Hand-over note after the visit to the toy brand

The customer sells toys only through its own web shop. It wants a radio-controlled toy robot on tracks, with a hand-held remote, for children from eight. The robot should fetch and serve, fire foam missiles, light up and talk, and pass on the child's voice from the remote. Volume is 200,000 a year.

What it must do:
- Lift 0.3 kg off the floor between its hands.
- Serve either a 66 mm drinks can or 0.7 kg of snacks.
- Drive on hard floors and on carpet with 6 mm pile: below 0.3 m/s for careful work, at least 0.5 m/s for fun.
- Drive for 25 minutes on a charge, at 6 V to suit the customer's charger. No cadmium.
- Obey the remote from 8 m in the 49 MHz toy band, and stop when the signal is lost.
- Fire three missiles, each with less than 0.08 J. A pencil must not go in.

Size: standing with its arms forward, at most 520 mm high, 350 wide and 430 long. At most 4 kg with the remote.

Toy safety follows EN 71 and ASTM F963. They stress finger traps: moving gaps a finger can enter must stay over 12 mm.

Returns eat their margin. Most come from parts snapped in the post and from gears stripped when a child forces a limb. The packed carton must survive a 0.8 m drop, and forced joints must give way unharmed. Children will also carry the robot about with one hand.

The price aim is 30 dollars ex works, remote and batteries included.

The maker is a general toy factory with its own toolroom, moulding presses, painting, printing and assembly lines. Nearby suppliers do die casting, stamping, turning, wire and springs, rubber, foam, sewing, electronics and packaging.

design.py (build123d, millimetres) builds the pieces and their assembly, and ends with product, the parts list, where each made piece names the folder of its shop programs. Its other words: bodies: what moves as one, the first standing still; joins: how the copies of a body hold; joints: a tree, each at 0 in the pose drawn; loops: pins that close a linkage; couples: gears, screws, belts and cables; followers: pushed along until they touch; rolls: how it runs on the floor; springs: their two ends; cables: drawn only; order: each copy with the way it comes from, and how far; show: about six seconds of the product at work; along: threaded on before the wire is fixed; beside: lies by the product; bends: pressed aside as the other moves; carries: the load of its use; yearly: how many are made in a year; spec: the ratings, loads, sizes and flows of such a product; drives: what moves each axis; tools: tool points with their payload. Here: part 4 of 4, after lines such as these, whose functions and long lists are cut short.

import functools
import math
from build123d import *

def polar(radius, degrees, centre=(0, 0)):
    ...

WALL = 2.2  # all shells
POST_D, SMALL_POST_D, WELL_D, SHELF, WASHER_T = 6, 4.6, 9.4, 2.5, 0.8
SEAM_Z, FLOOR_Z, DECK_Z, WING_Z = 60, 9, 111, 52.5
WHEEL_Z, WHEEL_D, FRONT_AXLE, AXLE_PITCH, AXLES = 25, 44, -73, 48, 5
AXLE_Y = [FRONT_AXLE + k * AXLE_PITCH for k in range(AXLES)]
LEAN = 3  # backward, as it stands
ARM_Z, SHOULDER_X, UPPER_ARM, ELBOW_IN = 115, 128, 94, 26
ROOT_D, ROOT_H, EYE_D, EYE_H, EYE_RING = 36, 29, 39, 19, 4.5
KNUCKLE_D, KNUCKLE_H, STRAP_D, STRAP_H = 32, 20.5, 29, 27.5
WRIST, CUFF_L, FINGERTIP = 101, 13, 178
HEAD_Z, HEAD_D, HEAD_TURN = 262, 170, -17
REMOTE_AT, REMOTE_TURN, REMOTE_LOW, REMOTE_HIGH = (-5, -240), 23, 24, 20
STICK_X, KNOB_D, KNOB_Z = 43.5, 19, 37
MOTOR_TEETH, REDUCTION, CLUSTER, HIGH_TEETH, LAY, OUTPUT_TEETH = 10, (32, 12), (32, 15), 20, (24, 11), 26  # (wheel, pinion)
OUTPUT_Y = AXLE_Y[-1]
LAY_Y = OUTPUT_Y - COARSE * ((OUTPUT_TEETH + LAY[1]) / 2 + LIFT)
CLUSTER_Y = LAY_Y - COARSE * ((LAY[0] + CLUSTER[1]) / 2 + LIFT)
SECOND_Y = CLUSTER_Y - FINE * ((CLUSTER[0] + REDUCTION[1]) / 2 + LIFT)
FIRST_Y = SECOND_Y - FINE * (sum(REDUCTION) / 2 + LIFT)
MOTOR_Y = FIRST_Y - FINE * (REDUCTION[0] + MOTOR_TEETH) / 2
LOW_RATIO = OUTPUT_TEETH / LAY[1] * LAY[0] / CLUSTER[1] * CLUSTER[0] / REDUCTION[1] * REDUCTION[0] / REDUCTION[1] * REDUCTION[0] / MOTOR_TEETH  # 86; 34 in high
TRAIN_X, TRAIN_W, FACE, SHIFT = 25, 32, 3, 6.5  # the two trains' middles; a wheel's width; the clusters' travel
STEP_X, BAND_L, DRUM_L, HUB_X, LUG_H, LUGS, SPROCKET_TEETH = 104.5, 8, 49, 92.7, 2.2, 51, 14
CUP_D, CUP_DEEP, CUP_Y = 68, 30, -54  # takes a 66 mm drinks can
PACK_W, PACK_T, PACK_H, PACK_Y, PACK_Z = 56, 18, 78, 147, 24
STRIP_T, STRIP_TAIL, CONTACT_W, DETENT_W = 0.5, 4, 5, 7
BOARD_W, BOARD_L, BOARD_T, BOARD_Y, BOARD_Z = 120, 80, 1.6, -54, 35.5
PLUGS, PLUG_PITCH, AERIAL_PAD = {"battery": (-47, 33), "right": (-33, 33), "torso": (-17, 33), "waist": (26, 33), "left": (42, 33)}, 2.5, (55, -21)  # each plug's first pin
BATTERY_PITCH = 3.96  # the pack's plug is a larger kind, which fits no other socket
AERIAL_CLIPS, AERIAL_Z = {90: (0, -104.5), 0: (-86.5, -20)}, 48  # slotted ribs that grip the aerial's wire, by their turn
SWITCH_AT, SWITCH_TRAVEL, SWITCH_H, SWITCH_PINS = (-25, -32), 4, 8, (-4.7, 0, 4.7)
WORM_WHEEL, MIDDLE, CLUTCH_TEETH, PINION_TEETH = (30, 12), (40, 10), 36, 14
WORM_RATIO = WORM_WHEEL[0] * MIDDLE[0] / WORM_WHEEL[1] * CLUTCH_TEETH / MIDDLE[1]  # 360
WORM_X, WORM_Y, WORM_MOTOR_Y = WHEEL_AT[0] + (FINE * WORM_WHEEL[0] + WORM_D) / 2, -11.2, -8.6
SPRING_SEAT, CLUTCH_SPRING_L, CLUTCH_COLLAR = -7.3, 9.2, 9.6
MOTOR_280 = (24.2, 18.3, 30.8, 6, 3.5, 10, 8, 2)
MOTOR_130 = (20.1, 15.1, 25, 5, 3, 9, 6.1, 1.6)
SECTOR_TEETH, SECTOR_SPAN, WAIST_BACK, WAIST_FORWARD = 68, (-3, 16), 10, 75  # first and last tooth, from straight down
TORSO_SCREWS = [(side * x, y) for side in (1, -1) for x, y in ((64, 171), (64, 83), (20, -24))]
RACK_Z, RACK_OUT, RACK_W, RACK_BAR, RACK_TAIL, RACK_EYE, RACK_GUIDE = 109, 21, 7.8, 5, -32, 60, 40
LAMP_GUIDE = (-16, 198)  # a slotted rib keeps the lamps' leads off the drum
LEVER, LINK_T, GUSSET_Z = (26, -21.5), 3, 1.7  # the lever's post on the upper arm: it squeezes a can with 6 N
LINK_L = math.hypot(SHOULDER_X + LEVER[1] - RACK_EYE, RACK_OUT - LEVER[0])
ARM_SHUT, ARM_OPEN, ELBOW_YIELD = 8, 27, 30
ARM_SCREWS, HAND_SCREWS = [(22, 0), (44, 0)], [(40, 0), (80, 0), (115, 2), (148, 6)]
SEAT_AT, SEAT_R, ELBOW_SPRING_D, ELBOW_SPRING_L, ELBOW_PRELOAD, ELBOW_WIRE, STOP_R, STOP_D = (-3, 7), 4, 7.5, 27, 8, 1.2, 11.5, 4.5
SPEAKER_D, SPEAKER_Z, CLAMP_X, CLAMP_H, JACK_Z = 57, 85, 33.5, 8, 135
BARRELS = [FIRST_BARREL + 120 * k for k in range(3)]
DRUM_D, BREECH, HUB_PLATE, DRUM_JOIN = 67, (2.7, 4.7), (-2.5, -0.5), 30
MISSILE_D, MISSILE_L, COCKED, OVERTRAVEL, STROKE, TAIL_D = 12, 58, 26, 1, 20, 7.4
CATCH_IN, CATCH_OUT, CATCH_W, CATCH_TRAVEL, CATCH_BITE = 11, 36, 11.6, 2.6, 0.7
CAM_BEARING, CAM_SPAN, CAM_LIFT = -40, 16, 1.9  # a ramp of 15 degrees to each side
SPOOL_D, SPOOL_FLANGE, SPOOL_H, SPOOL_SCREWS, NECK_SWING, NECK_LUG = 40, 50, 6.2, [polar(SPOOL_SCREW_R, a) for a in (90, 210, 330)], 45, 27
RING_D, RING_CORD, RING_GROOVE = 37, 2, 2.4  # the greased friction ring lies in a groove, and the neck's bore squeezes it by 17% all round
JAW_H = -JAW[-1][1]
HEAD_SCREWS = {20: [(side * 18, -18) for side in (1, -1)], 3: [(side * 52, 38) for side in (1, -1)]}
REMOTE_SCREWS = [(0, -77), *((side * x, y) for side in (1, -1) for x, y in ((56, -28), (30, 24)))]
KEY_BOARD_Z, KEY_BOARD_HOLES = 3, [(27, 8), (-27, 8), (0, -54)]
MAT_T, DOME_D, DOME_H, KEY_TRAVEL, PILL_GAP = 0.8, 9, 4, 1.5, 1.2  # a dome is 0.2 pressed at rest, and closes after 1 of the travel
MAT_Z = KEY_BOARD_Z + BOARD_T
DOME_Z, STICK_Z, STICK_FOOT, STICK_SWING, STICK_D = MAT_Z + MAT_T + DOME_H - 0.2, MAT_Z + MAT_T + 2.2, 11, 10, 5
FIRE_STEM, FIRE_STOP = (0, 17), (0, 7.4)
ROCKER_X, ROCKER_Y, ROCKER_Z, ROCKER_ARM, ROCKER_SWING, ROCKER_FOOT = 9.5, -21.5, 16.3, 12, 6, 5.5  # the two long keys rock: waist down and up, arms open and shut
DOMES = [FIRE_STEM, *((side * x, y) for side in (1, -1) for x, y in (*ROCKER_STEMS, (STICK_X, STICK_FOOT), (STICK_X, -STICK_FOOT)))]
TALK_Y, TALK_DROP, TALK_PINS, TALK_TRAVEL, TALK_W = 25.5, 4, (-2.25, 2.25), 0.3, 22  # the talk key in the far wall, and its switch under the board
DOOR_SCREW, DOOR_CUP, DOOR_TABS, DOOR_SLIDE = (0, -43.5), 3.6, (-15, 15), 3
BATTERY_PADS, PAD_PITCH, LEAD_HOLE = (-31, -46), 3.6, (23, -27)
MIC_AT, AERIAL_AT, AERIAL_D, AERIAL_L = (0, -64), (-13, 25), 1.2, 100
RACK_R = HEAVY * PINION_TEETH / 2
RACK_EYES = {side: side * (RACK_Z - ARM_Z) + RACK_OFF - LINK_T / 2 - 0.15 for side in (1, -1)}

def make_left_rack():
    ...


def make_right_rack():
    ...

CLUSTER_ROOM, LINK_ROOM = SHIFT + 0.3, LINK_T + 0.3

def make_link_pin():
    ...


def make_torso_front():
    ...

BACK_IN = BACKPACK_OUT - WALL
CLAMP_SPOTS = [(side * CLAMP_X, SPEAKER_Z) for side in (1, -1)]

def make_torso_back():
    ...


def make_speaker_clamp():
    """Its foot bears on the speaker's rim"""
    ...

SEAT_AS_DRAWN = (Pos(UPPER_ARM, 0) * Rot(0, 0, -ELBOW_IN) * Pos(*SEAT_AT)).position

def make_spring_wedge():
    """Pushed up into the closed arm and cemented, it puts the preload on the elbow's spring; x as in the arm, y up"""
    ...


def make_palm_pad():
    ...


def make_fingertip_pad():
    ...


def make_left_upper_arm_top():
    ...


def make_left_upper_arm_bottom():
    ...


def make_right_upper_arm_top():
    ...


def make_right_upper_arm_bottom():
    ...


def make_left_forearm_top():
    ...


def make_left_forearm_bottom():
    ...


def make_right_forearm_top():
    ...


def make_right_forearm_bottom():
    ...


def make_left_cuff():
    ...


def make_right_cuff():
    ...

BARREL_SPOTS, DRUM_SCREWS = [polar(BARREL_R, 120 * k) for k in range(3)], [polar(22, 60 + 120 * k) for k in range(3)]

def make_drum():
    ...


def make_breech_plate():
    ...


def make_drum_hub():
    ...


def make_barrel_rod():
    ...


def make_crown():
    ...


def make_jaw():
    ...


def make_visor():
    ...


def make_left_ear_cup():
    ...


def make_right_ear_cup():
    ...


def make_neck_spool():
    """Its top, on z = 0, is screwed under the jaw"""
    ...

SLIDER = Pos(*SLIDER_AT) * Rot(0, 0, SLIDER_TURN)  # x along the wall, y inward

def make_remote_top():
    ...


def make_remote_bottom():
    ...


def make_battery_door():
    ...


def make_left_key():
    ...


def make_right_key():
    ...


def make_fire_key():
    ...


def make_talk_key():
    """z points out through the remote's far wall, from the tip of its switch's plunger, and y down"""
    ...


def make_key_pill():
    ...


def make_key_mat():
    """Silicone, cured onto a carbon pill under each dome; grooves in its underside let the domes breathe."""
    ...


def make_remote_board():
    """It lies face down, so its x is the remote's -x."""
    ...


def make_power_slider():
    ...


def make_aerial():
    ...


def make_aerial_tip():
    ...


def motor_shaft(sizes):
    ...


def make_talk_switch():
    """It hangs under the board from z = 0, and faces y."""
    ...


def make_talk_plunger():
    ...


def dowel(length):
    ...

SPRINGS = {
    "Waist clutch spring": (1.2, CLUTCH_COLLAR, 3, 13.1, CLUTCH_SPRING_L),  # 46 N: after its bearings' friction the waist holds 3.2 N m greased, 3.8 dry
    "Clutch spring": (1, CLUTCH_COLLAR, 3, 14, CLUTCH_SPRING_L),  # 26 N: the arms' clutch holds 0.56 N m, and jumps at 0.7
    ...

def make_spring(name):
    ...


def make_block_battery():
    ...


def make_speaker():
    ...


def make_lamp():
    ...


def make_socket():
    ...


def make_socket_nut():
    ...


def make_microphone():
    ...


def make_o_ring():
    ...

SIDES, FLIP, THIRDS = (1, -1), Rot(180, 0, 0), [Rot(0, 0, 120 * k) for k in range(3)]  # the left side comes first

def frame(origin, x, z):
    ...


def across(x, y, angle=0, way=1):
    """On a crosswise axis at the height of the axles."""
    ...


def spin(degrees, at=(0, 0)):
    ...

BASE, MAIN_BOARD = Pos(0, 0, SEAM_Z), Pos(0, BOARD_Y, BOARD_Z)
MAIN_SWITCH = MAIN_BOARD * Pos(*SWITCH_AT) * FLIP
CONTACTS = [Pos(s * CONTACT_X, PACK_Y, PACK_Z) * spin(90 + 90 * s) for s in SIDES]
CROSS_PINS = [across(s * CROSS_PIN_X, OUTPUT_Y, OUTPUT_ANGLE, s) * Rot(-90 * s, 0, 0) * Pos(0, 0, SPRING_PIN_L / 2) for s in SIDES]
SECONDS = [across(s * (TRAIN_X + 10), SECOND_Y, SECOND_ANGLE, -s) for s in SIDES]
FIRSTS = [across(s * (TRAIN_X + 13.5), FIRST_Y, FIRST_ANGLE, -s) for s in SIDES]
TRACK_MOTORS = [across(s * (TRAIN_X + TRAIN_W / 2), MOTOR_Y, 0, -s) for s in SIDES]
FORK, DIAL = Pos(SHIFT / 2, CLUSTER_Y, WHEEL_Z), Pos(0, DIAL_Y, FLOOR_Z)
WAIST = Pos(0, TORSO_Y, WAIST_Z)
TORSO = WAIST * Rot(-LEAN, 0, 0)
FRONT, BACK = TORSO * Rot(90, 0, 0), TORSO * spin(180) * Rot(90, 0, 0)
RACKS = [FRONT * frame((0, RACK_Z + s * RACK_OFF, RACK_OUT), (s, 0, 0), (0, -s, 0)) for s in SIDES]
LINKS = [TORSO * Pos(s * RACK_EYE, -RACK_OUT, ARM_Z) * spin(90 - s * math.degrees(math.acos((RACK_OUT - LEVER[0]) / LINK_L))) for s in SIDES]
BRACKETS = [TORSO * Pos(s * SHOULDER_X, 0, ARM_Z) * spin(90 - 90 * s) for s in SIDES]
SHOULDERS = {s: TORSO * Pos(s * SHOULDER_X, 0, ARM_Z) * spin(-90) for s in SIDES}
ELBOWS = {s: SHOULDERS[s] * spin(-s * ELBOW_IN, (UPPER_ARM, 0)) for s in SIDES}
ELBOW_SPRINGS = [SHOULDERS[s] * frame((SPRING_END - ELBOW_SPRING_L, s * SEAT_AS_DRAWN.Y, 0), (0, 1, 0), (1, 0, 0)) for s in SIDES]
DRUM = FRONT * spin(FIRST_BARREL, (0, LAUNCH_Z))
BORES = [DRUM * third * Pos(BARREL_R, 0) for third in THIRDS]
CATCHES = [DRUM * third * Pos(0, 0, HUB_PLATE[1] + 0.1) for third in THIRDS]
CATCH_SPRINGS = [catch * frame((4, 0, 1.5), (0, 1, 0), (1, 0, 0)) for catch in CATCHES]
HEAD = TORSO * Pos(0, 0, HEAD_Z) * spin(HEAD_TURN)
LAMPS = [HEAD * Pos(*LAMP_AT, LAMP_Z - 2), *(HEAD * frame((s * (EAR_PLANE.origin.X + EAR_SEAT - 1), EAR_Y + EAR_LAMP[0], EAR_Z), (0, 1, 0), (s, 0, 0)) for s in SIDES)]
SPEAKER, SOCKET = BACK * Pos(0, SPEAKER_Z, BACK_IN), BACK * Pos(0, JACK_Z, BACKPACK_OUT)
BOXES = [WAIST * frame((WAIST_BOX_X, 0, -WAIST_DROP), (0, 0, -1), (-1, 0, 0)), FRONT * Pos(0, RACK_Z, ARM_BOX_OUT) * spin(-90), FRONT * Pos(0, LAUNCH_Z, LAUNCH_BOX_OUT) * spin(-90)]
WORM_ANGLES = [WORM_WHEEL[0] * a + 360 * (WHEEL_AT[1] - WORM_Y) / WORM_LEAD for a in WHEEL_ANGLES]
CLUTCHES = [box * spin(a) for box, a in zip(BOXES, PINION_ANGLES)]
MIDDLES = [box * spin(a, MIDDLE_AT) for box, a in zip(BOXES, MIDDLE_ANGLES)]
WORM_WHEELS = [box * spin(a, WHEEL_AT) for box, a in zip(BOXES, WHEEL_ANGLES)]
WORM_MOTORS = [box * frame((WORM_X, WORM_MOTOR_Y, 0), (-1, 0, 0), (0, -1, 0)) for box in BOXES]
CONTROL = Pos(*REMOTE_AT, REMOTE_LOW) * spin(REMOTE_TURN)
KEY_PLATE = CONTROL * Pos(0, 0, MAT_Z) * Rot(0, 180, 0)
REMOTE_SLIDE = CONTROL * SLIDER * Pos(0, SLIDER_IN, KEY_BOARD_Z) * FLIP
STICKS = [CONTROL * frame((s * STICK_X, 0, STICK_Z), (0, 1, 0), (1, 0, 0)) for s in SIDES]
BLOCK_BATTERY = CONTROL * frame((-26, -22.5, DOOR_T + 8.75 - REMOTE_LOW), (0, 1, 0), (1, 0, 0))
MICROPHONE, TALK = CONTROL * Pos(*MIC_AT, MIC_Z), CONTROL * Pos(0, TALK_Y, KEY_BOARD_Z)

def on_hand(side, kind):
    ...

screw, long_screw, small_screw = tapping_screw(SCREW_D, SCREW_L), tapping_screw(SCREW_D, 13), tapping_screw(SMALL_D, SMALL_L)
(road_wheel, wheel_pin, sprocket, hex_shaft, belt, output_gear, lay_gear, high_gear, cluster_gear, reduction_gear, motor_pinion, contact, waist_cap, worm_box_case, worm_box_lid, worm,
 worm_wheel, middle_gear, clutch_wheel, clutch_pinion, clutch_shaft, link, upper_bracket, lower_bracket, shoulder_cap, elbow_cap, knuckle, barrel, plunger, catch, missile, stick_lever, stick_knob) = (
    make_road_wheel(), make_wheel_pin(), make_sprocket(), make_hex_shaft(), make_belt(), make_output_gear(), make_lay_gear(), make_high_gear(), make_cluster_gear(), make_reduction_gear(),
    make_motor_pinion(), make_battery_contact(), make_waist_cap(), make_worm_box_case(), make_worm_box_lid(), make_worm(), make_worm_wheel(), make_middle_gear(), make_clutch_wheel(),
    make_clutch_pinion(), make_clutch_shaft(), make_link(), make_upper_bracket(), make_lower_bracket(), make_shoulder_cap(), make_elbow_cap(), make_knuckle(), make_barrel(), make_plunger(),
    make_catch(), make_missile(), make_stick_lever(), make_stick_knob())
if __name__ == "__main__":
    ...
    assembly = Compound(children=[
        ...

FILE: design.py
        WORM_MOTORS[2] * motor_shaft(MOTOR_130),  # Launcher motor shaft-1
        *[place * Pos(0, 0, WORM_MOTOR_Y - WORM_Y) * spin(a) * worm for place, a in zip(WORM_MOTORS, WORM_ANGLES)],  # Worm
        *[place * worm_wheel for place in WORM_WHEELS],  # Worm wheel
        *[place * middle_gear for place in MIDDLES],  # Middle gear
        *[place * Pos(0, 0, -10) * dowel(20) for place in WORM_WHEELS + MIDDLES],  # Gear pin
        *[place * clutch_wheel for place in CLUTCHES],  # Clutch wheel
        *[place * clutch_pinion for place in CLUTCHES],  # Clutch pinion
        *[place * clutch_shaft for place in CLUTCHES],  # Clutch shaft
        CLUTCHES[0] * Pos(0, 0, SPRING_SEAT) * make_spring("Waist clutch spring"),  # Waist clutch spring-1
        CLUTCHES[1] * Pos(0, 0, SPRING_SEAT) * make_spring("Clutch spring"),  # Clutch spring-1
        CLUTCHES[2] * Pos(0, 0, SPRING_SEAT) * make_spring("Drum clutch spring"),  # Drum clutch spring-1

        FRONT * make_torso_front(),  # Torso front-1
        BACK * make_torso_back(),  # Torso back-1
        *[BACK * Pos(*at, SHELF) * screw for at in TORSO_SCREWS],  # Torso screw
        SPEAKER * make_speaker(),  # Speaker-1
        SPEAKER * Pos(0, 0, -1.5) * FLIP * make_speaker_clamp(),  # Speaker clamp-1
        *[BACK * Pos(*at, BACK_IN - CLAMP_H - 2.6) * FLIP * small_screw for at in CLAMP_SPOTS],  # Speaker screw
        SOCKET * make_socket(),  # Accessory socket-1
        SOCKET * Pos(0, 0, -WALL) * FLIP * make_socket_nut(),  # Socket nut-1
        RACKS[0] * make_left_rack(),  # Left rack-1
        RACKS[1] * make_right_rack(),  # Right rack-1
        *[place * link for place in LINKS],  # Link
        *[place * Pos(RACK_EYE, 0, RACK_EYES[s] + LINK_ROOM) * make_link_pin() for place, s in zip(RACKS, SIDES)],  # Link pin
        *[place * upper_bracket for place in BRACKETS],  # Upper bracket
        *[place * lower_bracket for place in BRACKETS],  # Lower bracket
        *[place * Pos(0, 0, ROOT_H + EYE_H - 1.6) * shoulder_cap for place in BRACKETS],  # Shoulder cap
        SHOULDERS[1] * make_left_upper_arm_top(),  # Left upper arm top-1
        SHOULDERS[1] * make_left_upper_arm_bottom(),  # Left upper arm bottom-1
        SHOULDERS[-1] * make_right_upper_arm_top(),  # Right upper arm top-1
        SHOULDERS[-1] * make_right_upper_arm_bottom(),  # Right upper arm bottom-1
        *[SHOULDERS[s] * Pos(*at, -SHELF) * FLIP * screw for s in SIDES for at in ARM_SCREWS],  # Arm screw
        *[SHOULDERS[s] * Pos(UPPER_ARM, 0, STRAP_H - 1.1) * elbow_cap for s in SIDES],  # Elbow cap
        *[place * make_spring("Elbow spring") for place in ELBOW_SPRINGS],  # Elbow spring
        *[SHOULDERS[s] * Pos(0, s * SEAT_AS_DRAWN.Y) * Rot(90, 0, 0) * make_spring_wedge() for s in SIDES],  # Spring wedge
        *[ELBOWS[s] * Rot(90 - 90 * s, 0, 0) * knuckle for s in SIDES],  # Knuckle
        ELBOWS[1] * make_left_forearm_top(),  # Left forearm top-1
        ELBOWS[1] * make_left_forearm_bottom(),  # Left forearm bottom-1
        ELBOWS[-1] * make_right_forearm_top(),  # Right forearm top-1
        ELBOWS[-1] * make_right_forearm_bottom(),  # Right forearm bottom-1
        *[ELBOWS[s] * Pos(x, s * y, -SHELF) * FLIP * screw for s in SIDES for x, y in HAND_SCREWS],  # Hand screw
        ELBOWS[1] * frame((WRIST, 0, 0), (0, 1, 0), (1, 0, 0)) * make_left_cuff(),  # Left cuff-1
        ELBOWS[-1] * frame((WRIST, 0, 0), (0, 1, 0), (1, 0, 0)) * make_right_cuff(),  # Right cuff-1
        *[on_hand(s, "palm") * make_palm_pad() for s in SIDES],  # Palm pad
        *[on_hand(s, "fingertip") * make_fingertip_pad() for s in SIDES],  # Fingertip pad

        DRUM * make_drum(),  # Drum-1
        DRUM * make_breech_plate(),  # Breech plate-1
        DRUM * make_drum_hub(),  # Drum hub-1
        *[DRUM * Pos(*at, DRUM_JOIN - SHELF) * FLIP * screw for at in DRUM_SCREWS],  # Drum screw
        *[place * barrel for place in BORES],  # Barrel
        *[place * make_barrel_rod() for place in BORES],  # Barrel rod
        *[place * plunger for place in BORES],  # Plunger
        *[place * Pos(0, 0, BREECH[1]) * make_spring("Firing spring") for place in BORES],  # Firing spring
        *[place * catch for place in CATCHES],  # Catch
        *[place * make_spring("Catch spring") for place in CATCH_SPRINGS],  # Catch spring
        *[place * Pos(0, 0, COCKED) * missile for place in BORES],  # Missile

        HEAD * make_crown(),  # Crown-1
        HEAD * make_jaw(),  # Jaw-1
        *[HEAD * Pos(*at, foot - SHELF) * FLIP * screw for foot, spots in HEAD_SCREWS.items() for at in spots],  # Head screw
        HEAD * make_visor(),  # Visor-1
        HEAD * make_left_ear_cup(),  # Left ear cup-1
        HEAD * make_right_ear_cup(),  # Right ear cup-1
        *[place * make_lamp() for place in LAMPS],  # Lamp
        HEAD * Pos(0, 0, -JAW_H) * make_neck_spool(),  # Neck spool-1
        *[HEAD * Pos(*at, -JAW_H - SHELF) * FLIP * screw for at in SPOOL_SCREWS],  # Spool screw
        HEAD * Pos(0, 0, -RING_GROOVE / 2 - JAW_H) * make_o_ring(),  # Neck friction ring-1

        CONTROL * make_remote_top(),  # Remote top-1
        CONTROL * make_remote_bottom(),  # Remote bottom-1
        *[CONTROL * Pos(*at, -SHELF) * FLIP * screw for at in REMOTE_SCREWS],  # Remote screw
        CONTROL * Pos(0, 0, -REMOTE_LOW) * make_battery_door(),  # Battery door-1
        CONTROL * Pos(*DOOR_SCREW, 2 - REMOTE_LOW) * FLIP * small_screw,  # Door screw-1
        BLOCK_BATTERY * make_block_battery(),  # Remote battery-1
        KEY_PLATE * make_remote_board(),  # Remote board-1
        CONTROL * Pos(0, 0, MAT_Z) * make_key_mat(),  # Key mat-1
        *[CONTROL * Pos(*at, MAT_Z + PILL_GAP) * make_key_pill() for at in DOMES],  # Key pill
        *[CONTROL * Pos(*at, MAT_Z) * small_screw for at in KEY_BOARD_HOLES],  # Remote board screw
        CONTROL * make_left_key(),  # Left key-1
        CONTROL * make_right_key(),  # Right key-1
        CONTROL * make_fire_key(),  # Fire key-1
        TALK * make_talk_switch(),  # Talk switch-1
        TALK * make_talk_plunger(),  # Talk switch plunger-1
        TALK * Pos(0, 6, -TALK_DROP) * Rot(-90, 0, 0) * make_talk_key(),  # Talk key-1
        *[place * stick_lever for place in STICKS],  # Stick lever
        *[CONTROL * Pos(s * STICK_X, 0, KNOB_Z) * stick_knob for s in SIDES],  # Stick knob
        CONTROL * SLIDER * Pos(SWITCH_TRAVEL / 2, 0) * make_power_slider(),  # Power slider-1
        MICROPHONE * make_microphone(),  # Microphone-1
        CONTROL * Pos(*AERIAL_AT, KEY_BOARD_Z - 1) * make_aerial(),  # Aerial-1
        CONTROL * Pos(*AERIAL_AT, KEY_BOARD_Z - 1 + AERIAL_L) * make_aerial_tip(),  # Aerial tip-1
    ])


# ---------------------------------------------------------------- the product

CREAM, BLACK, GREY, RED, NATURAL = "#e6dcb8 plastic", "black plastic", "#3a3835 plastic", "#e03a12 plastic", "#f0eee6 plastic"
POM, NYLON = "acetal (POM)", "PA6"
MADE = {
    ("ABS", CREAM): ["Chassis", "Deck", "Tray", "Road wheel", "Left waist housing", "Right waist housing", "Torso front", "Torso back", "Upper bracket", "Lower bracket", "Left upper arm top",
                     "Left upper arm bottom", "Right upper arm top", "Right upper arm bottom", "Knuckle", "Left forearm top", "Left forearm bottom", "Right forearm top", "Right forearm bottom",
                     "Spring wedge", "Crown", "Jaw", "Remote top"],
    ("ABS", BLACK): ["Track gearbox case", "Track gearbox lid", "Speed dial", "Waist cap", "Speaker clamp", "Left cuff", "Right cuff", "Drum", "Breech plate", "Remote bottom",
                     "Battery door", "Power slider", "Talk key"],
    ("ABS", GREY): ["Shoulder cap", "Elbow cap", "Barrel rod"],
    ("ABS", "#6e5c42 plastic"): ["Left ear cup", "Right ear cup"],
    ("ABS", RED): ["Barrel", "Left key", "Right key", "Fire key", "Stick lever", "Stick knob", "Aerial tip"],
    ("PC", "#d8200c plastic"): ["Visor"],
    (POM, CREAM): ["Sprocket"],
    (POM, NATURAL): ["Output gear", "High gear", "Reduction gear", "Shift fork", "Worm wheel", "Clutch wheel", "Waist sector", "Left rack", "Right rack", "Drum hub", "Plunger", "Neck spool",
                     "Worm gearbox case", "Worm gearbox lid", "Launcher gearbox case", "Launcher gearbox lid"],
    (NYLON, NATURAL): ["Lay gear", "Cluster gear", "Motor pinion", "Worm", "Middle gear", "Clutch pinion", "Link", "Catch"],
    ("TPE", "black rubber"): ["Belt", "Palm pad", "Fingertip pad"],
    ("foam", "#f2d9b8 plastic"): ["Missile"],
    ("silicone", "#9a9a96 plastic"): ["Key mat"],
    ("cold-heading steel C10C", "zinc steel"): ["Wheel pin", "Cluster pin", "Link pin", "Clutch shaft"],
    ("free-cutting steel 11SMnPb30", "zinc steel"): ["Hex shaft"],
    ("phosphor bronze", "nickel"): ["Aerial"],
    ("phosphor bronze", "bronze"): ["Battery contact", "Dial spring"],
    ("spring steel", "steel"): list(SPRINGS),
    ("FR4", "green"): ["Main board", "Remote board"],
}
STANDARD = {
    "TAPPING 2.9x9.5": ["Base screw", "Board screw", "Housing screw", "Lid screw", "Track lid screw", "Torso screw", "Arm screw", "Hand screw", "Drum screw", "Head screw", "Spool screw", "Remote screw"],
    "TAPPING 2.9x13": ["Track gearbox screw", "Worm gearbox screw"],
    "TAPPING 2.2x6.5": ["Dial screw", "Strip screw", "Speaker screw", "Door screw", "Remote board screw"],
    "LED 5": ["Lamp"], "JACK 5.5x2.1": ["Accessory socket"], "ORING 37x2": ["Neck friction ring"],
}
BIG_MOTOR, SMALL_MOTOR = "small brushed DC motor 280, 6 V, 9500 rpm, knurled shaft", "small brushed DC motor 130, 6 V, 12500 rpm, knurled shaft"
TACT_SWITCH = "right-angle tactile switch, 7.2 x 7, 0.3 mm travel, 1.6 N"
SLIDE_SWITCH = "slide switch SPDT, 12.7 x 6.9, 4 mm travel, lever 4"
UNITS = {  # name, material, finish, grams; the pins' grooves and the shafts' knurls are drawn plain
    "Motor": (BIG_MOTOR, "steel", "zinc steel", 41.5), "Motor shaft": (BIG_MOTOR, "steel", "steel", 0.3),
    "Launcher motor": (SMALL_MOTOR, "steel", "zinc steel", 16.6), "Launcher motor shaft": (SMALL_MOTOR, "steel", "steel", 0.27),
    "Power switch": (SLIDE_SWITCH, "zinc steel", "zinc steel", 1.54), "Power switch lever": (SLIDE_SWITCH, "pom", BLACK, 0.3),
    "Speaker": ("paper-cone speaker, 57 mm, 8 ohm, 0.5 W", "steel", "zinc steel", 50),
    "Battery pack": ("nickel-metal hydride battery pack, 6 V, 0.7 Ah, five AA cells, with resettable fuse", "ABS", BLACK, 140),
    "Remote battery": ("9 V alkaline block battery 6LR61 with snap lead", "steel", "black paint", 48),
    "Microphone": ("electret microphone, 9.7 mm, with pins", "aluminium", "aluminium", 0.6),
    "Talk switch": (TACT_SWITCH, "zinc steel", BLACK, 0.4), "Talk switch plunger": (TACT_SWITCH, "pom", BLACK, 0.07),
    "Motor capacitor": ("ceramic disc capacitor, 100 nF, 50 V", "ceramic", "#c88a3a paint", 0.15),
    "Key pill": ("conductive carbon-filled silicone pill, 2.5 x 0.8", "silicone", "black rubber", 0.005),
    "Lay pin": ("centre-grooved pin ISO 8743 2.5 x 26", "steel", "steel", 1), "Reduction pin": ("centre-grooved pin ISO 8743 2.5 x 22", "steel", "steel", 0.85),
    "Gear pin": ("centre-grooved pin ISO 8742 2.5 x 20", "steel", "steel", 0.77),
    "Cross pin": ("slotted spring pin ISO 8752 2 x 16, heavy duty, 2.82 kN", "spring steel", "oiled spring steel", 0.236),
    "Dial washer": ("large or penny washer ISO7093 M3, 9 x 0.8, zinc steel", "mild steel", "zinc steel", 0.35),
    "Socket nut": ("thin panel nut M8x1, hexagon 13, 4 thick, brass", "brass", "nickel", 3.46),
}
PIECES = {name: {"folder": name.lower().replace(" ", "_"), "material": material, "finish": finish} for (material, finish), names in MADE.items() for name in names}
PIECES |= {name: {"bought": size} for size, names in STANDARD.items() for name in names}
PIECES |= {name: dict(zip(("bought", "material", "finish", "grams"), unit)) for name, unit in UNITS.items()}
PIECES["Socket nut"]["threads"] = [{"male": False, "d": 8, "pitch": 1, "from": [0, 0, 0], "to": [0, 0, 4]}]
PIECES["Battery contact"]["flexible"] = PIECES["Dial spring"]["flexible"] = PIECES["Cross pin"]["flexible"] = True


def copies(name, first, last=None):
    return [f"{name}-{k}" for k in range(first, (last or first) + 1)]


def point(place, *at):
    return [round(v, 4) for v in (place * Pos(*at)).position]


def way(place, *along):
    return [round(b - a, 6) for a, b in zip(place.position, (place * Pos(*along)).position)]


BODIES, JOINTS, JOINS, COUPLES = {"base": []}, [], [], []


def joint(name, kind, on, place, members, axis=(0, 0, 1), **more):
    BODIES[name] = members
    JOINTS.append({"name": name, "type": kind, "on": on, "moves": name, "at": point(place), "axis": way(place, *axis), **more})


def join(how, first, *others):
    JOINS.extend([first, other, how] for other in others)


def couple(follows, drive, ratio, follower, driver):
    COUPLES.append({"follows": follows, "drive": drive, "ratio": round(ratio, 6), "between": [follower, driver]})


# Base
joint("speed dial", "hinge", "base", DIAL, ["Speed dial-1"], (0, 0, -1), range=[0, 180], holds_by=["Dial spring-1", "Speed dial-1"])
joint("shift fork", "slide", "base", FORK, ["Shift fork-1", *copies("Cluster pin", 1, 2)], (-1, 0, 0), range=[0, SHIFT])
joint("tray", "slide", "base", Pos(0, CUP_Y, DECK_Z), ["Tray-1"], range=[0, CUP_DEEP + 2], comes_out=True)
joint("battery", "slide", "base", Pos(0, PACK_Y, PACK_Z), ["Battery pack-1"], range=[0, 90], comes_out=True)
joint("main switch", "slide", "base", MAIN_SWITCH, ["Power switch lever-1"], (-1, 0, 0), range=[0, SWITCH_TRAVEL])
join("press", "Shift fork-1", *copies("Cluster pin", 1, 2))
join("press", "Chassis-1", *copies("Wheel pin", 1, 8))
join("solder", "Main board-1", "Power switch-1")
for k, (side, s) in enumerate((("left", 1), ("right", -1)), 1):
    track, crosswise = f"{side} track", lambda y: across(s * TRAIN_X, y)
    joint(track, "hinge", "base", crosswise(OUTPUT_Y), [f"Sprocket-{k}", f"Hex shaft-{k}", f"Cross pin-{k}", f"Output gear-{k}"])
    joint(f"{side} layshaft", "hinge", "base", crosswise(LAY_Y), [f"Lay gear-{k}", f"High gear-{k}", f"Lay pin-{k}"])
    joint(f"{side} cluster", "hinge", "shift fork", crosswise(CLUSTER_Y), [f"Cluster gear-{k}"])
    joint(f"{side} second gear", "hinge", "base", crosswise(SECOND_Y), [f"Reduction gear-{k}", f"Reduction pin-{k}"])
    joint(f"{side} first gear", "hinge", "base", crosswise(FIRST_Y), [f"Reduction gear-{k + 2}", f"Reduction pin-{k + 2}"])
    joint(f"{side} rotor", "hinge", "base", crosswise(MOTOR_Y), [f"Motor shaft-{k}", f"Motor pinion-{k}"])
    join("press", f"Hex shaft-{k}", f"Sprocket-{k}", f"Cross pin-{k}", f"Output gear-{k}")
    join("press", f"Lay gear-{k}", f"High gear-{k}", f"Lay pin-{k}")
    join("press", f"Motor shaft-{k}", f"Motor pinion-{k}")
    couple(f"{side} layshaft", track, -OUTPUT_TEETH / LAY[1], f"Lay gear-{k}", f"Output gear-{k}")
    # This is low gear; with the dial turned, the cluster's wheel drives the high gear instead, at -20/32
    couple(f"{side} cluster", f"{side} layshaft", -LAY[0] / CLUSTER[1], f"Cluster gear-{k}", f"Lay gear-{k}")
    couple(f"{side} second gear", f"{side} cluster", -CLUSTER[0] / REDUCTION[1], f"Reduction gear-{k}", f"Cluster gear-{k}")
    couple(f"{side} first gear", f"{side} second gear", -REDUCTION[0] / REDUCTION[1], f"Reduction gear-{k + 2}", f"Reduction gear-{k}")
    couple(f"{side} rotor", f"{side} first gear", -REDUCTION[0] / MOTOR_TEETH, f"Motor pinion-{k}", f"Reduction gear-{k + 2}")
    for n, y in enumerate(AXLE_Y[:-1], 4 * k - 3):
        joint(f"road wheel {n}", "hinge", "base", across(s * STEP_X, y), [f"Road wheel-{n}"])
        COUPLES.append({"follows": f"road wheel {n}", "drive": track, "between": [f"Road wheel-{n}", f"Sprocket-{k}"], "belt": f"Belt-{k}"})
for k in range(1, 5):
    join("press", f"Reduction gear-{k}", f"Reduction pin-{k}")

# Waist and torso. The tray is taken off for a bow of over 30 degrees. On a flat floor the hands touch down at 55, before the stop:
# the motor, which idles on the way down, then draws over 0.4 A, and the controller ends the bow
joint("waist", "hinge", "base", WAIST, [
    "Torso front-1", "Torso back-1", *copies("Torso screw", 1, 6), "Waist sector-1", "Speaker-1", "Speaker clamp-1", *copies("Speaker screw", 1, 2), "Accessory socket-1", "Socket nut-1",
    *copies("Upper bracket", 1, 2), *copies("Lower bracket", 1, 2), *copies("Shoulder cap", 1, 2), "Worm gearbox case-2", "Worm gearbox lid-2", "Motor-4", "Launcher gearbox case-1",
    "Launcher gearbox lid-1", "Launcher motor-1", *copies("Motor capacitor", 4, 5), *copies("Lid screw", 2, 3), *copies("Worm gearbox screw", 3, 6)], (1, 0, 0), range=[LEAN - WAIST_BACK, LEAN + WAIST_FORWARD])
join("press", "Waist sector-1", "Torso front-1", "Torso back-1")
for k, motor in enumerate((*copies("Motor", 1, 4), "Launcher motor-1"), 1):
    join("solder", motor, f"Motor capacitor-{k}")
join("glue", "Waist cap-1", "Left waist housing-1")
join("glue", "Waist cap-2", "Right waist housing-1")

# The three worm gearboxes. Clutch wheel and pinion turn as one here; overloaded, the wheel lifts off the pips against its spring and slips
DRUM_PIECES = ["Drum-1", "Breech plate-1", "Drum hub-1", *copies("Drum screw", 1, 3), *copies("Barrel", 1, 3), *copies("Barrel rod", 1, 3)]
join("press", "Drum hub-1", *copies("Barrel rod", 1, 3))
for k, (box, on, output, spring, shaft) in enumerate((("waist", "base", "waist pinion", "Waist clutch spring-1", "Motor shaft-3"), ("arm", "waist", "arm pinion", "Clutch spring-1", "Motor shaft-4"),
                                                      ("launcher", "waist", "drum", "Drum clutch spring-1", "Launcher motor shaft-1")), 1):
    joint(output, "hinge", on, CLUTCHES[k - 1], [f"Clutch pinion-{k}", f"Clutch wheel-{k}", f"Clutch shaft-{k}", spring, *(DRUM_PIECES if k == 3 else [])])
    joint(f"{box} middle gear", "hinge", on, MIDDLES[k - 1], [f"Middle gear-{k}", f"Gear pin-{k + 3}"])
    joint(f"{box} worm wheel", "hinge", on, WORM_WHEELS[k - 1], [f"Worm wheel-{k}", f"Gear pin-{k}"])
    joint(f"{box} rotor", "hinge", on, WORM_MOTORS[k - 1], [shaft, f"Worm-{k}"])
    for pair in ((f"Clutch pinion-{k}", f"Clutch shaft-{k}"), (f"Middle gear-{k}", f"Gear pin-{k + 3}"), (f"Worm wheel-{k}", f"Gear pin-{k}"), (f"Worm-{k}", shaft)):
        join("press", *pair)
    couple(f"{box} middle gear", output, -CLUTCH_TEETH / MIDDLE[1], f"Middle gear-{k}", f"Clutch wheel-{k}")
    couple(f"{box} worm wheel", f"{box} middle gear", -MIDDLE[0] / WORM_WHEEL[1], f"Worm wheel-{k}", f"Middle gear-{k}")
    couple(f"{box} rotor", f"{box} worm wheel", WORM_WHEEL[0], f"Worm-{k}", f"Worm wheel-{k}")
couple("waist pinion", "waist", SECTOR_TEETH / PINION_TEETH, "Clutch pinion-1", "Waist sector-1")


def rack_travel(opening):
    """How far a rack moves out as its arm opens by so many degrees."""
    forward, out = polar(math.hypot(*LEVER), math.degrees(math.atan2(LEVER[1], LEVER[0])) + opening)
    return SHOULDER_X + out - math.sqrt(LINK_L ** 2 - (forward - RACK_OUT) ** 2) - RACK_EYE


# Arms: the pinion turns by these angles to shut and to open them
PINION_SHUT, PINION_OPEN = (round(math.degrees(rack_travel(a) / RACK_R), 1) for a in (-ARM_SHUT, ARM_OPEN))
next(j for j in JOINTS if j["name"] == "arm pinion")["range"] = [-PINION_OPEN, -PINION_SHUT]
for k, (side, s) in enumerate((("left", 1), ("right", -1)), 1):
    top, bottom, fore_top, fore_bottom = (f"{side.title()} {part}-1" for part in ("upper arm top", "upper arm bottom", "forearm top", "forearm bottom"))
    joint(f"{side} rack", "slide", "waist", RACKS[k - 1], [f"{side.title()} rack-1", f"Link pin-{k}"], (1, 0, 0))
    joint(f"{side} link", "hinge", f"{side} rack", LINKS[k - 1], [f"Link-{k}"])
    joint(f"{side} shoulder", "hinge", "waist", SHOULDERS[s], [top, bottom, *copies("Arm screw", 2 * k - 1, 2 * k), f"Elbow cap-{k}", f"Spring wedge-{k}"], (0, 0, s))
    joint(f"{side} elbow", "hinge", f"{side} shoulder", ELBOWS[s], [f"Knuckle-{k}", fore_top, fore_bottom, *copies("Hand screw", 4 * k - 3, 4 * k), f"{side.title()} cuff-1", f"Palm pad-{k}", f"Fingertip pad-{k}"],
          (0, 0, s), range=[0, ELBOW_YIELD])
    couple(f"{side} rack", "arm pinion", -math.radians(RACK_R), f"{side.title()} rack-1", "Clutch pinion-2")
    join("press", f"{side.title()} rack-1", f"Link pin-{k}")
    join("glue", f"Upper bracket-{k}", f"Shoulder cap-{k}")
    join("glue", top, f"Elbow cap-{k}")
    join("glue", bottom, f"Spring wedge-{k}")
    join("snap", f"Knuckle-{k}", fore_top, fore_bottom)
    join("glue", f"{side.title()} cuff-1", fore_top, fore_bottom)

# Launcher: the drum turns by these angles to bring each catch to the cam
FIRING = [(CAM_BEARING - 90 - a) % 360 for a in BARRELS]
for k in range(1, 4):
    joint(f"catch {k}", "slide", "drum", CATCHES[k - 1], [f"Catch-{k}"], (-1, 0, 0), range=[0, CATCH_TRAVEL])
    joint(f"plunger {k}", "slide", "drum", BORES[k - 1], [f"Plunger-{k}"], range=[-OVERTRAVEL, STROKE], after={"drum": FIRING[k - 1]})
    joint(f"missile {k}", "slide", f"plunger {k}", BORES[k - 1], [f"Missile-{k}"], range=[0, 200], loose=True)  # it leaves the plunger and flies on for some metres

# Head
joint("neck", "hinge", "waist", HEAD, ["Crown-1", "Jaw-1", *copies("Head screw", 1, 4), "Visor-1", "Left ear cup-1", "Right ear cup-1", *copies("Lamp", 1, 3), "Neck spool-1", *copies("Spool screw", 1, 3),
                                       "Neck friction ring-1"], range=[-NECK_SWING - HEAD_TURN, NECK_SWING - HEAD_TURN], holds_by=["Neck friction ring-1", "Torso front-1"])
join("glue", "Crown-1", "Visor-1", "Left ear cup-1", "Right ear cup-1")
for holder, lamp in zip(("Jaw-1", "Left ear cup-1", "Right ear cup-1"), copies("Lamp", 1, 3)):
    join("glue", holder, lamp)

# Remote: a thing of its own, whose fixed pieces count with the base
KEY_PIECES = ["Left key-1", "Right key-1", "Fire key-1"]
for name, s in zip(KEY_PIECES, (-1, 1)):
    joint(name[:-2].lower(), "hinge", "base", CONTROL * Pos(s * ROCKER_X, ROCKER_Y, ROCKER_Z), [name], (1, 0, 0), range=[-ROCKER_SWING, ROCKER_SWING])
joint("fire key", "slide", "base", CONTROL * Pos(*FIRE_STEM, DOME_Z), ["Fire key-1"], (0, 0, -1), range=[0, KEY_TRAVEL])
joint("talk key", "slide", "base", TALK * Pos(0, 0, -TALK_DROP), ["Talk switch plunger-1", "Talk key-1"], (0, -1, 0), range=[0, TALK_TRAVEL])
join("press", "Talk switch plunger-1", "Talk key-1")
join("overmould", "Key mat-1", *copies("Key pill", 1, len(DOMES)))
for k, side in enumerate(("left", "right"), 1):
    joint(f"{side} stick", "hinge", "base", STICKS[k - 1], [f"Stick lever-{k}", f"Stick knob-{k}"], range=[-STICK_SWING, STICK_SWING])
    join("glue", f"Stick lever-{k}", f"Stick knob-{k}")
joint("remote switch", "slide", "base", REMOTE_SLIDE, ["Power switch lever-2", "Power slider-1"], (-1, 0, 0), range=[0, SWITCH_TRAVEL])
join("press", "Power switch lever-2", "Power slider-1")
join("solder", "Remote board-1", "Power switch-2", "Talk switch-1", "Microphone-1", "Aerial-1")
join("glue", "Aerial-1", "Aerial tip-1")


# ---------------------------------------------------------------- order of assembly

WORLD = Pos()
UP, DOWN, LEFT, RIGHT, AHEAD, REAR = (0, 0, 1), (0, 0, -1), (1, 0, 0), (-1, 0, 0), (0, -1, 0), (0, 1, 0)


def put(what, place=None, along=UP, travel=30):
    what = [what] if isinstance(what, str) else what
    return {"put": what} if place is None else {"put": what, "from": way(place, *along), "travel": travel}


def group(name, steps, place, along=UP, travel=30):
    return [{"group": name, "steps": steps}, put("@" + name, place, along, travel)]


def pinned(gear_name, pin, place, box, along=UP):
    """A gear with its pin pressed in, laid into a gearbox."""
    return group(gear_name.lower(), [put(gear_name), put(pin, place)], box, along)


def worm_gearbox(k, case, lid, motor, shaft, spring):
    box = BOXES[k - 1]
    clutch = [put(f"Clutch shaft-{k}"), put(spring, box), put(f"Clutch wheel-{k}", box), put(f"Clutch pinion-{k}", box)]
    return [put(case), *pinned(f"Middle gear-{k}", f"Gear pin-{k + 3}", box, box), *pinned(f"Worm wheel-{k}", f"Gear pin-{k}", box, box), *group(f"clutch {k}", clutch, box),
            *group(f"worm motor {k}", [put([motor, shaft]), put(f"Worm-{k}", WORM_MOTORS[k - 1]), put(f"Motor capacitor-{k + 2}", WORM_MOTORS[k - 1], DOWN)], box),
            put(lid, box), put(f"Lid screw-{k}", box)]


def track_gearbox():
    """Both trains are meshed in a nest, and laid into the case as one."""
    steps = [put("Shift fork-1")]
    for k, out in ((1, LEFT), (2, RIGHT)):
        steps += group(f"cluster {k}", [put(f"Cluster pin-{k}"), put(f"Cluster gear-{k}", WORLD, (-out[0], 0, 0))], WORLD, out)
        steps += [*group(f"layshaft {k}", [put(f"Lay gear-{k}"), put(f"High gear-{k}", WORLD, RIGHT), put(f"Lay pin-{k}", WORLD, LEFT)], WORLD, REAR), put(f"Output gear-{k}", WORLD, REAR)]
        steps += [*pinned(f"Reduction gear-{k}", f"Reduction pin-{k}", SECONDS[k - 1], WORLD, AHEAD), *pinned(f"Reduction gear-{k + 2}", f"Reduction pin-{k + 2}", FIRSTS[k - 1], WORLD, AHEAD)]
        steps += group(f"track motor {k}", [put([f"Motor-{k}", f"Motor shaft-{k}"]), put(f"Motor pinion-{k}", TRACK_MOTORS[k - 1]), put(f"Motor capacitor-{k}", TRACK_MOTORS[k - 1], DOWN)], WORLD, AHEAD)
    return [put("Track gearbox case-1"), *group("track gears", steps, WORLD), put("Track gearbox lid-1", WORLD), put(copies("Track lid screw", 1, 3), WORLD)]


def running_gear(k, out):
    wheels = [step for n in range(4 * k - 3, 4 * k + 1) for step in group(f"wheel {n}", [put(f"Road wheel-{n}"), put(f"Wheel pin-{n}", WORLD, out, 90)], WORLD, out, 90)]
    return [*wheels, *group(f"sprocket {k}", [put(f"Sprocket-{k}"), put(f"Hex shaft-{k}", WORLD, (-out[0], 0, 0), 70)], WORLD, out, 150),
            put(f"Cross pin-{k}", CROSS_PINS[k - 1], UP, 16), put(f"Belt-{k}", WORLD, out, 70)]

def upper_arm_steps(k, side):
    knuckle = group(f"{side} knuckle", [put(f"Knuckle-{k}"), put(f"Elbow spring-{k}", ELBOW_SPRINGS[k - 1], DOWN)], TORSO, UP, 60)
    link = group(f"{side} link", [put(f"{side} rack-1"), put(f"Link-{k}", RACKS[k - 1]), put(f"Link pin-{k}", RACKS[k - 1])], TORSO)
    return [put(f"{side} upper arm bottom-1"), *knuckle, *link, put(f"{side} upper arm top-1", TORSO), put(copies("Arm screw", 2 * k - 1, 2 * k), TORSO, DOWN, 40),
            put(f"Spring wedge-{k}", TORSO, DOWN, 50), put(f"Elbow cap-{k}", TORSO),
            put(f"Upper bracket-{k}", TORSO), put(f"Shoulder cap-{k}", TORSO), put(f"Lower bracket-{k}", TORSO, DOWN)]


def forearm_steps(k, side, s):
    return group(f"{side} forearm", [put(f"{side} forearm bottom-1"), put([f"Palm pad-{k}", f"Fingertip pad-{k}"], TORSO), put(f"{side} forearm top-1", TORSO),
                                     put(copies("Hand screw", 4 * k - 3, 4 * k), TORSO, DOWN, 50), put(f"{side} cuff-1", ELBOWS[s], RIGHT, 110)], ELBOWS[s], LEFT, 20)


# The drum is built up from its hub, whose guides hold each catch against its spring; a plunger's cone pushes its catch aside and latches
DRUM_STEPS = [put("Drum hub-1"), put(copies("Barrel rod", 1, 3), DRUM, DOWN, 90), put(copies("Catch", 1, 3), DRUM, UP, 80), put(copies("Catch spring", 1, 3), DRUM, UP, 80), put("Breech plate-1", DRUM, UP, 80),
              put(copies("Firing spring", 1, 3), DRUM, UP, 80),
              *(put(f"Plunger-{k}", DRUM, UP, 80) | {"aside": {f"Catch-{k}": way(place, -CATCH_BITE - 0.2, 0, 0)}} for k, place in enumerate(CATCHES, 1)),
              put(copies("Barrel", 1, 3), DRUM, UP, 80), put("Drum-1", DRUM, UP, 80), put(copies("Drum screw", 1, 3), DRUM, DOWN, 50)]
CROWN_STEPS = [put("Crown-1"), put("Visor-1", HEAD, DOWN, 60), *(step for side, k, out in (("Left", 2, LEFT), ("Right", 3, RIGHT))
                                                                   for step in group(f"{side} ear", [put(f"{side} ear cup-1"), put(f"Lamp-{k}", LAMPS[k - 1], DOWN)], HEAD, out))]
HEAD_STEPS = [put("Jaw-1"), put("Lamp-1", HEAD), *group("crown", CROWN_STEPS, HEAD, UP, 50), put(copies("Head screw", 1, 4), HEAD, DOWN, 80),
              *group("spool", [put("Neck spool-1"), put("Neck friction ring-1", HEAD)], HEAD, DOWN), put(copies("Spool screw", 1, 3), HEAD, DOWN)]
BACK_STEPS = [put("Torso back-1"), put("Accessory socket-1", BACK), put("Socket nut-1", BACK, DOWN, 80), put("Speaker-1", BACK, DOWN, 80), put("Speaker clamp-1", BACK, DOWN, 80),
              put(copies("Speaker screw", 1, 2), BACK, DOWN, 80),
              *group("launcher gearbox", worm_gearbox(3, "Launcher gearbox case-1", "Launcher gearbox lid-1", "Launcher motor-1", "Launcher motor shaft-1", "Drum clutch spring-1"), FRONT, UP, 60),
              put(copies("Worm gearbox screw", 5, 6), FRONT, UP, 50)]
TORSO_STEPS = [put("Torso front-1"), *group("drum", DRUM_STEPS, BACK, UP, 90), *group("left arm", upper_arm_steps(1, "Left"), BACK, UP, 130), *group("right arm", upper_arm_steps(2, "Right"), BACK, UP, 130),
               *group("arm gearbox", worm_gearbox(2, "Worm gearbox case-2", "Worm gearbox lid-2", "Motor-4", "Motor shaft-4", "Clutch spring-1"), BACK, UP, 50),
               put(copies("Worm gearbox screw", 3, 4), BACK), *group("head", HEAD_STEPS, BACK, UP, 100), *group("back", BACK_STEPS, BACK, UP, 100), put(copies("Torso screw", 1, 6), BACK, UP, 80),
               put("Waist sector-1", WORLD, LEFT),
               *group("left housing", [put("Left waist housing-1"), put("Waist cap-1", WORLD, LEFT),
                                       *group("waist gearbox", worm_gearbox(1, "Worm gearbox case-1", "Worm gearbox lid-1", "Motor-3", "Motor shaft-3", "Waist clutch spring-1"), WORLD, RIGHT, 50),
                                       put(copies("Worm gearbox screw", 1, 2), WORLD, RIGHT, 40)], WORLD, LEFT, 40),
               *group("right housing", [put("Right waist housing-1"), put("Waist cap-2", WORLD, RIGHT)], WORLD, RIGHT, 40)]
KEY_BOARD_STEPS = [put("Remote board-1"), put(["Power switch-2", "Power switch lever-2"], CONTROL, DOWN), put("Power slider-1", CONTROL, DOWN),
                   put(["Talk switch-1", "Talk switch plunger-1"], CONTROL, DOWN), put("Talk key-1", CONTROL, REAR), put(["Aerial-1", "Microphone-1"], CONTROL)]
REMOTE_TOP_STEPS = [put("Remote top-1"), put([*KEY_PIECES, *copies("Stick lever", 1, 2)], CONTROL, DOWN, 50), put(copies("Stick knob", 1, 2), CONTROL)]
REMOTE_STEPS = [put("Remote bottom-1"), *group("key board", KEY_BOARD_STEPS, CONTROL), put(copies("Remote board screw", 1, 3), CONTROL),
                *group("key mat", [put("Key mat-1"), put(copies("Key pill", 1, len(DOMES)), CONTROL, DOWN)], CONTROL),
                *group("remote top", REMOTE_TOP_STEPS, CONTROL, UP, 110),
                put(copies("Remote screw", 1, 5), CONTROL, DOWN, 40), put("Aerial tip-1", CONTROL), put("Remote battery-1", CONTROL, DOWN),
                {"put": ["Battery door-1"], "path": [way(CONTROL, 0, -DOOR_SLIDE, 0), way(CONTROL, 0, 0, -15)]}, put("Door screw-1", CONTROL, DOWN)]
ORDER = [put("Chassis-1"), put("Speed dial-1", WORLD, UP, 70), put([*copies("Dial washer", 1, 2), "Dial spring-1", *copies("Battery contact", 1, 2)], WORLD, UP, 70),
         put([*copies("Dial screw", 1, 2), *copies("Strip screw", 1, 3)], WORLD, UP, 70), *group("track gearbox", track_gearbox(), WORLD, UP, 70), put(copies("Track gearbox screw", 1, 4), WORLD, UP, 70),
         *group("main board", [put("Main board-1"), put(["Power switch-1", "Power switch lever-1"], WORLD, DOWN)], WORLD, UP, 60), put(copies("Board screw", 1, 4), WORLD, UP, 60),
         *running_gear(1, LEFT), *running_gear(2, RIGHT),
         *group("upper body", [put("Deck-1"), *group("torso", TORSO_STEPS, WORLD, UP, 60), put(copies("Housing screw", 1, 4), WORLD, DOWN, 70)], WORLD, UP, 40), put(copies("Base screw", 1, 6), WORLD, DOWN, 80),
         *forearm_steps(1, "Left", 1), *forearm_steps(2, "Right", -1), {"put": ["Tray-1"], "path": [[0, 0, CUP_DEEP + 2], [0, -150, 0]]}, put("Battery pack-1", WORLD, UP, 90),
         put(copies("Missile", 1, 3), DRUM, UP, 60), *group("remote", REMOTE_STEPS, WORLD)]


# ---------------------------------------------------------------- wiring

def wire(colour, d, *runs):
    """Through runs of (body, place, points ...)."""
    stations = [(body, (place * Pos(*p)).position) for body, place, *points in runs for p in points]
    spots = [p for _, p in stations]
    heading = lambda k: sum(((b - a).normalized() for a, b in zip(spots[max(k - 1, 0):k + 1], spots[max(k - 1, 0) + 1:k + 2])), Vector()).normalized()
    return {"d": d, "finish": f"{colour} plastic", "through": [[body, [round(v, 2) for v in p], [round(v, 3) for v in heading(k)]] for k, (body, p) in enumerate(stations)]}


def from_plug(name, pin):
    x, y = PLUGS[name][0] + pin * (BATTERY_PITCH if name == "battery" else PLUG_PITCH), PLUGS[name][1]
    return "base", MAIN_BOARD, (x, y, BOARD_T), (x, y, BOARD_T + 9)


def to_motor(body, place, motor, side):
    return body, place, *((side * motor[0] * 0.33, 0, -motor[2] - motor[4] - back) for back in (6, 0))


def harness(pin):
    """Ten wires side by side: a loop that lets the deck be lifted to the plug, then up through the right waist housing and its trunnion."""
    u, v = 1.4 * (pin // 4 - 1), 1.4 * (pin % 4 - 1.5)
    fixed = [(-8, 5, 56, 60), (8, 50, 58, 90), (-10, 88, 62, 90), (-45, 80, 70, 45), (-60, 50, 90, 0), (-61, 47, 112, 0), (-66, 44, 137, 0), (-63, 44, 147.5, -45), (-52, 44, 151, -90)]
    moving = [(-34, 0, 0, -90), (-21, 3, 7, -45), (-16, 12, 32, 0)]
    spread = lambda line: [(x + polar(u, a)[0], y + v, z + polar(u, a)[1]) for x, y, z, a in line]
    return from_plug("torso", pin), ("base", WORLD, *spread(fixed)), ("waist", TORSO, *spread(moving))


def to_lamp(k, side):
    lead = (side * 1.25, 0, -4)
    return ("neck", LAMPS[k], (lead[0], 12, -4), (lead[0], 5, -4), lead) if k == 0 else ("neck", LAMPS[k], (lead[0], 0, -12), lead)


def backward(run):
    return *run[:2], *run[:1:-1]


CABLES = [wire("white", 1.2, ("base", MAIN_BOARD, (*AERIAL_PAD, BOARD_T), (*AERIAL_PAD, 12)),
               ("base", WORLD, (70, -81, 54), (60, -93, 52), *((x, y, AERIAL_Z) for x, y in ((28, -103.5), AERIAL_CLIPS[90], (-28, -103.5), (-68, -91), (-84, -72), (-86.5, -44), AERIAL_CLIPS[0]))))]  # the aerial lies in the nose, far from the motors
for pin, (colour, s) in enumerate((("red", -1), ("black", 1))):
    CABLES += [
        wire(colour, 1.6, from_plug("battery", pin), ("base", WORLD, (-50 + 3 * pin, 0, 52), (-50 + 3 * pin, 105, 46), (-44 + 34 * pin, 126, 46), (s * 42, 141, 42)), ("base", CONTACTS[1 - pin], (-3.2, 0, 8), (-3.2, 0, STRIP_T))),
        *(wire(colour, 1.5, from_plug(side, pin), ("base", WORLD, (t * (58 + s), 8, 54), (t * 86, MOTOR_Y + 8 * s - 6, 42)), to_motor("base", place, MOTOR_280, s))
          for side, t, place in zip(("left", "right"), SIDES, TRACK_MOTORS)),
        wire(colour, 1.5, from_plug("waist", pin), ("base", WORLD, (30 + s, 0, 56), (26 + s, 55, 54), (40, 82 + s, 54), (62 + s, 55, 54), (60 + s, 5, 56), (58 + s, -2, 72)), to_motor("base", WORM_MOTORS[0], MOTOR_280, s)),
        wire(colour, 1.3, *harness(pin), ("waist", TORSO, (15, 12 + s, 46), (38, 2 + s, 66)), to_motor("waist", WORM_MOTORS[1], MOTOR_280, s)),
        wire(colour, 1.3, *harness(2 + pin), ("waist", TORSO, (15, 22 + s, 60), (38, 23 + s, 120)), to_motor("waist", WORM_MOTORS[2], MOTOR_130, s)),
        wire(colour, 1.2, *harness(4 + pin), ("waist", TORSO, (-8 - s, 28, 56)), ("waist", SPEAKER, (2.9 * s, -18.5, -17), (2.9 * s, -18.5, -10.3))),
        wire(colour, 1.2, *harness(6 + pin), ("waist", TORSO, (-36 + s, 14, 80), (-43 + s, 9, 150), (-33, 10 + s, 182), (-23, 12 + s, 196),
                                             (LAMP_GUIDE[0], 12 + s, LAMP_GUIDE[1]), (-5, 10 + s, 200), (s, 2, 208)), ("neck", HEAD, (s, 0, -35), (22 + s, -4, 8)), to_lamp(1, s)),
        wire(colour, 1.2, *harness(8 + pin), ("waist", TORSO, (-12 + s, 32, 85), (2 * s, 39, 124)), ("waist", SOCKET, (-2 * s, 0, -18), (-2 * s, 0, -13))),
        wire(colour, 1.2, backward(to_lamp(1, s)), ("neck", HEAD, (10 + s, -4, 26), (s, -24, 16)), to_lamp(0, s)),
        wire(colour, 1.2, backward(to_lamp(1, s)), ("neck", HEAD, (0, 6 + s, 24)), to_lamp(2, -s)),
        wire(colour, 1.2, ("base", CONTROL, (LEAD_HOLE[0] - s, LEAD_HOLE[1] + 1.5, -7), (LEAD_HOLE[0] - s, LEAD_HOLE[1], -2.6), (LEAD_HOLE[0] - s + 1, -34, 0), (26 - 2 * s, -42, -1.5)),
             ("base", KEY_PLATE, (BATTERY_PADS[0] + pin * PAD_PITCH, BATTERY_PADS[1], BOARD_T))),
    ]

product = {
    "name": "R.A.D. radio-controlled tracked toy robot",
    "yearly": 200000,
    "pieces": PIECES,
    "bodies": BODIES,
    "joins": JOINS,
    "joints": JOINTS,
    "couples": COUPLES,
    "loops": [{"between": ["shift fork", "speed dial"], "type": "slot", "at": point(DIAL, SHIFT / 2, 0, WHEEL_Z - FLOOR_Z), "axis": [0, 0, 1], "along": [0, 1, 0]},
              *({"between": [f"{side} link", f"{side} shoulder"], "at": point(place, LINK_L, 0, 0), "axis": way(TORSO, *UP)} for side, place in zip(("left", "right"), LINKS))],
    "followers": [{"joint": f"catch {k}", "between": [f"Catch-{k}", "Launcher gearbox lid-1"], "toward": -1} for k in range(1, 4)],
    "springs": [*({"copy": f"Elbow spring-{k}", "from": [f"{side} shoulder", point(place)], "to": [f"{side} elbow", point(place, 0, 0, ELBOW_SPRING_L)]}
                  for k, (side, place) in enumerate(zip(("left", "right"), ELBOW_SPRINGS), 1)),
                *({"copy": f"Firing spring-{k}", "from": ["drum", point(place, 0, 0, BREECH[1])], "to": [f"plunger {k}", point(place, 0, 0, COCKED - 2)]} for k, place in enumerate(BORES, 1)),
                *({"copy": f"Catch spring-{k}", "from": ["drum", point(place)], "to": [f"catch {k}", point(place, 0, 0, CATCH_IN - 4)]} for k, place in enumerate(CATCH_SPRINGS, 1))],
    "bends": [["Dial spring-1", "Speed dial-1"], *([name, "Battery pack-1"] for name in copies("Battery contact", 1, 2)),
              *(["Key mat-1", name] for name in (*KEY_PIECES, *copies("Stick lever", 1, 2)))],
    # The wheels run on the belts, which lie between them and the floor and go round with them
    "rolls": {"along": [0, -1, 0], "wheels": [["left track", "Sprocket-1"], ["right track", "Sprocket-2"], *([f"road wheel {n}", f"Road wheel-{n}"] for n in range(1, 9))]},
    "beside": ["Remote bottom-1"],
    # Rated at the motors' best efficiency (2 and 0.7 mN m); a spur stage passes 95% and a worm 45%. A worm gearbox's peak is what its clutch holds.
    # The deepest bow with the payload takes 2.1 N m, and 2.5 to speed up: the motor gives that for the few seconds of a lift at 0.85 A, a third of its stall.
    "drives": [*({"joint": f"{side} track", "by": [f"Motor-{k}", f"Motor shaft-{k}"], "rated": 0.13, "peak": 0.8, "speed": round(6 * 8000 / LOW_RATIO)} for k, side in enumerate(("left", "right"), 1)),
               {"joint": "waist", "by": ["Motor-3", "Motor shaft-3"], "rated": 1.4, "peak": 3.2, "speed": round(6 * 8000 / WORM_RATIO * PINION_TEETH / SECTOR_TEETH)},
               {"joint": "arm pinion", "by": ["Motor-4", "Motor shaft-4"], "rated": 0.29, "peak": 0.56, "speed": round(6 * 8000 / WORM_RATIO)},
               {"joint": "drum", "by": ["Launcher motor-1", "Launcher motor shaft-1"], "rated": 0.1, "peak": 0.33, "speed": round(6 * 10000 / WORM_RATIO)}],
    "tools": [{"on": f"Palm pad-{k}", "at": point(on_hand(s, "palm")), "payload_kg": 0.15} for k, s in enumerate(SIDES, 1)],  # 0.3 kg between the hands
    "carries": [{"on": ["Tray-1"], "newtons": 7}],
    # Rails: 6 V from the pack through a 3 A resettable fuse and the switch; 3.3 V, 20 mA from the main board's regulator; 9 V and 5 V, 30 mA in the remote.
    # Track, waist and arm motors (0.55 A rated, 2.7 A at stall): a 4 A H-bridge each, on the plugs left, right, waist and torso 1-2.
    # A shunt under each bridge tells the controller of a stop or a stalled track, and it switches off. Each motor has a capacitor across its terminals.
    # Torso plug 3-4: launcher motor (1 A at stall) on a low-side switch, 0.5 A fuse in its lead; 5-6: speaker on the amplifier; 7-8: three lamps, 35 mA; 9-10: accessory socket, 0.5 A fuse.
    # There are no brakes, encoders or stop button: the worms hold, and all motors stop when the radio signal ends.
    "cables": CABLES,
    "order": ORDER,
    "show": [{"move": {"roll": 150}, "seconds": 1}, {"move": {"arm pinion": -PINION_OPEN, "waist": 25}, "seconds": 1.5}, {"move": {"arm pinion": 0, "waist": 0}, "seconds": 1.5},
             {"move": {"drum": FIRING[1]}, "seconds": 0.6}, {"move": {"plunger 2": STROKE, "missile 2": 150}, "seconds": 0.4}, {"light": True, "seconds": 1}],
    "spec": {"grams": 3200, "volts": 6},  # the mass is an estimate, with pack and remote
}
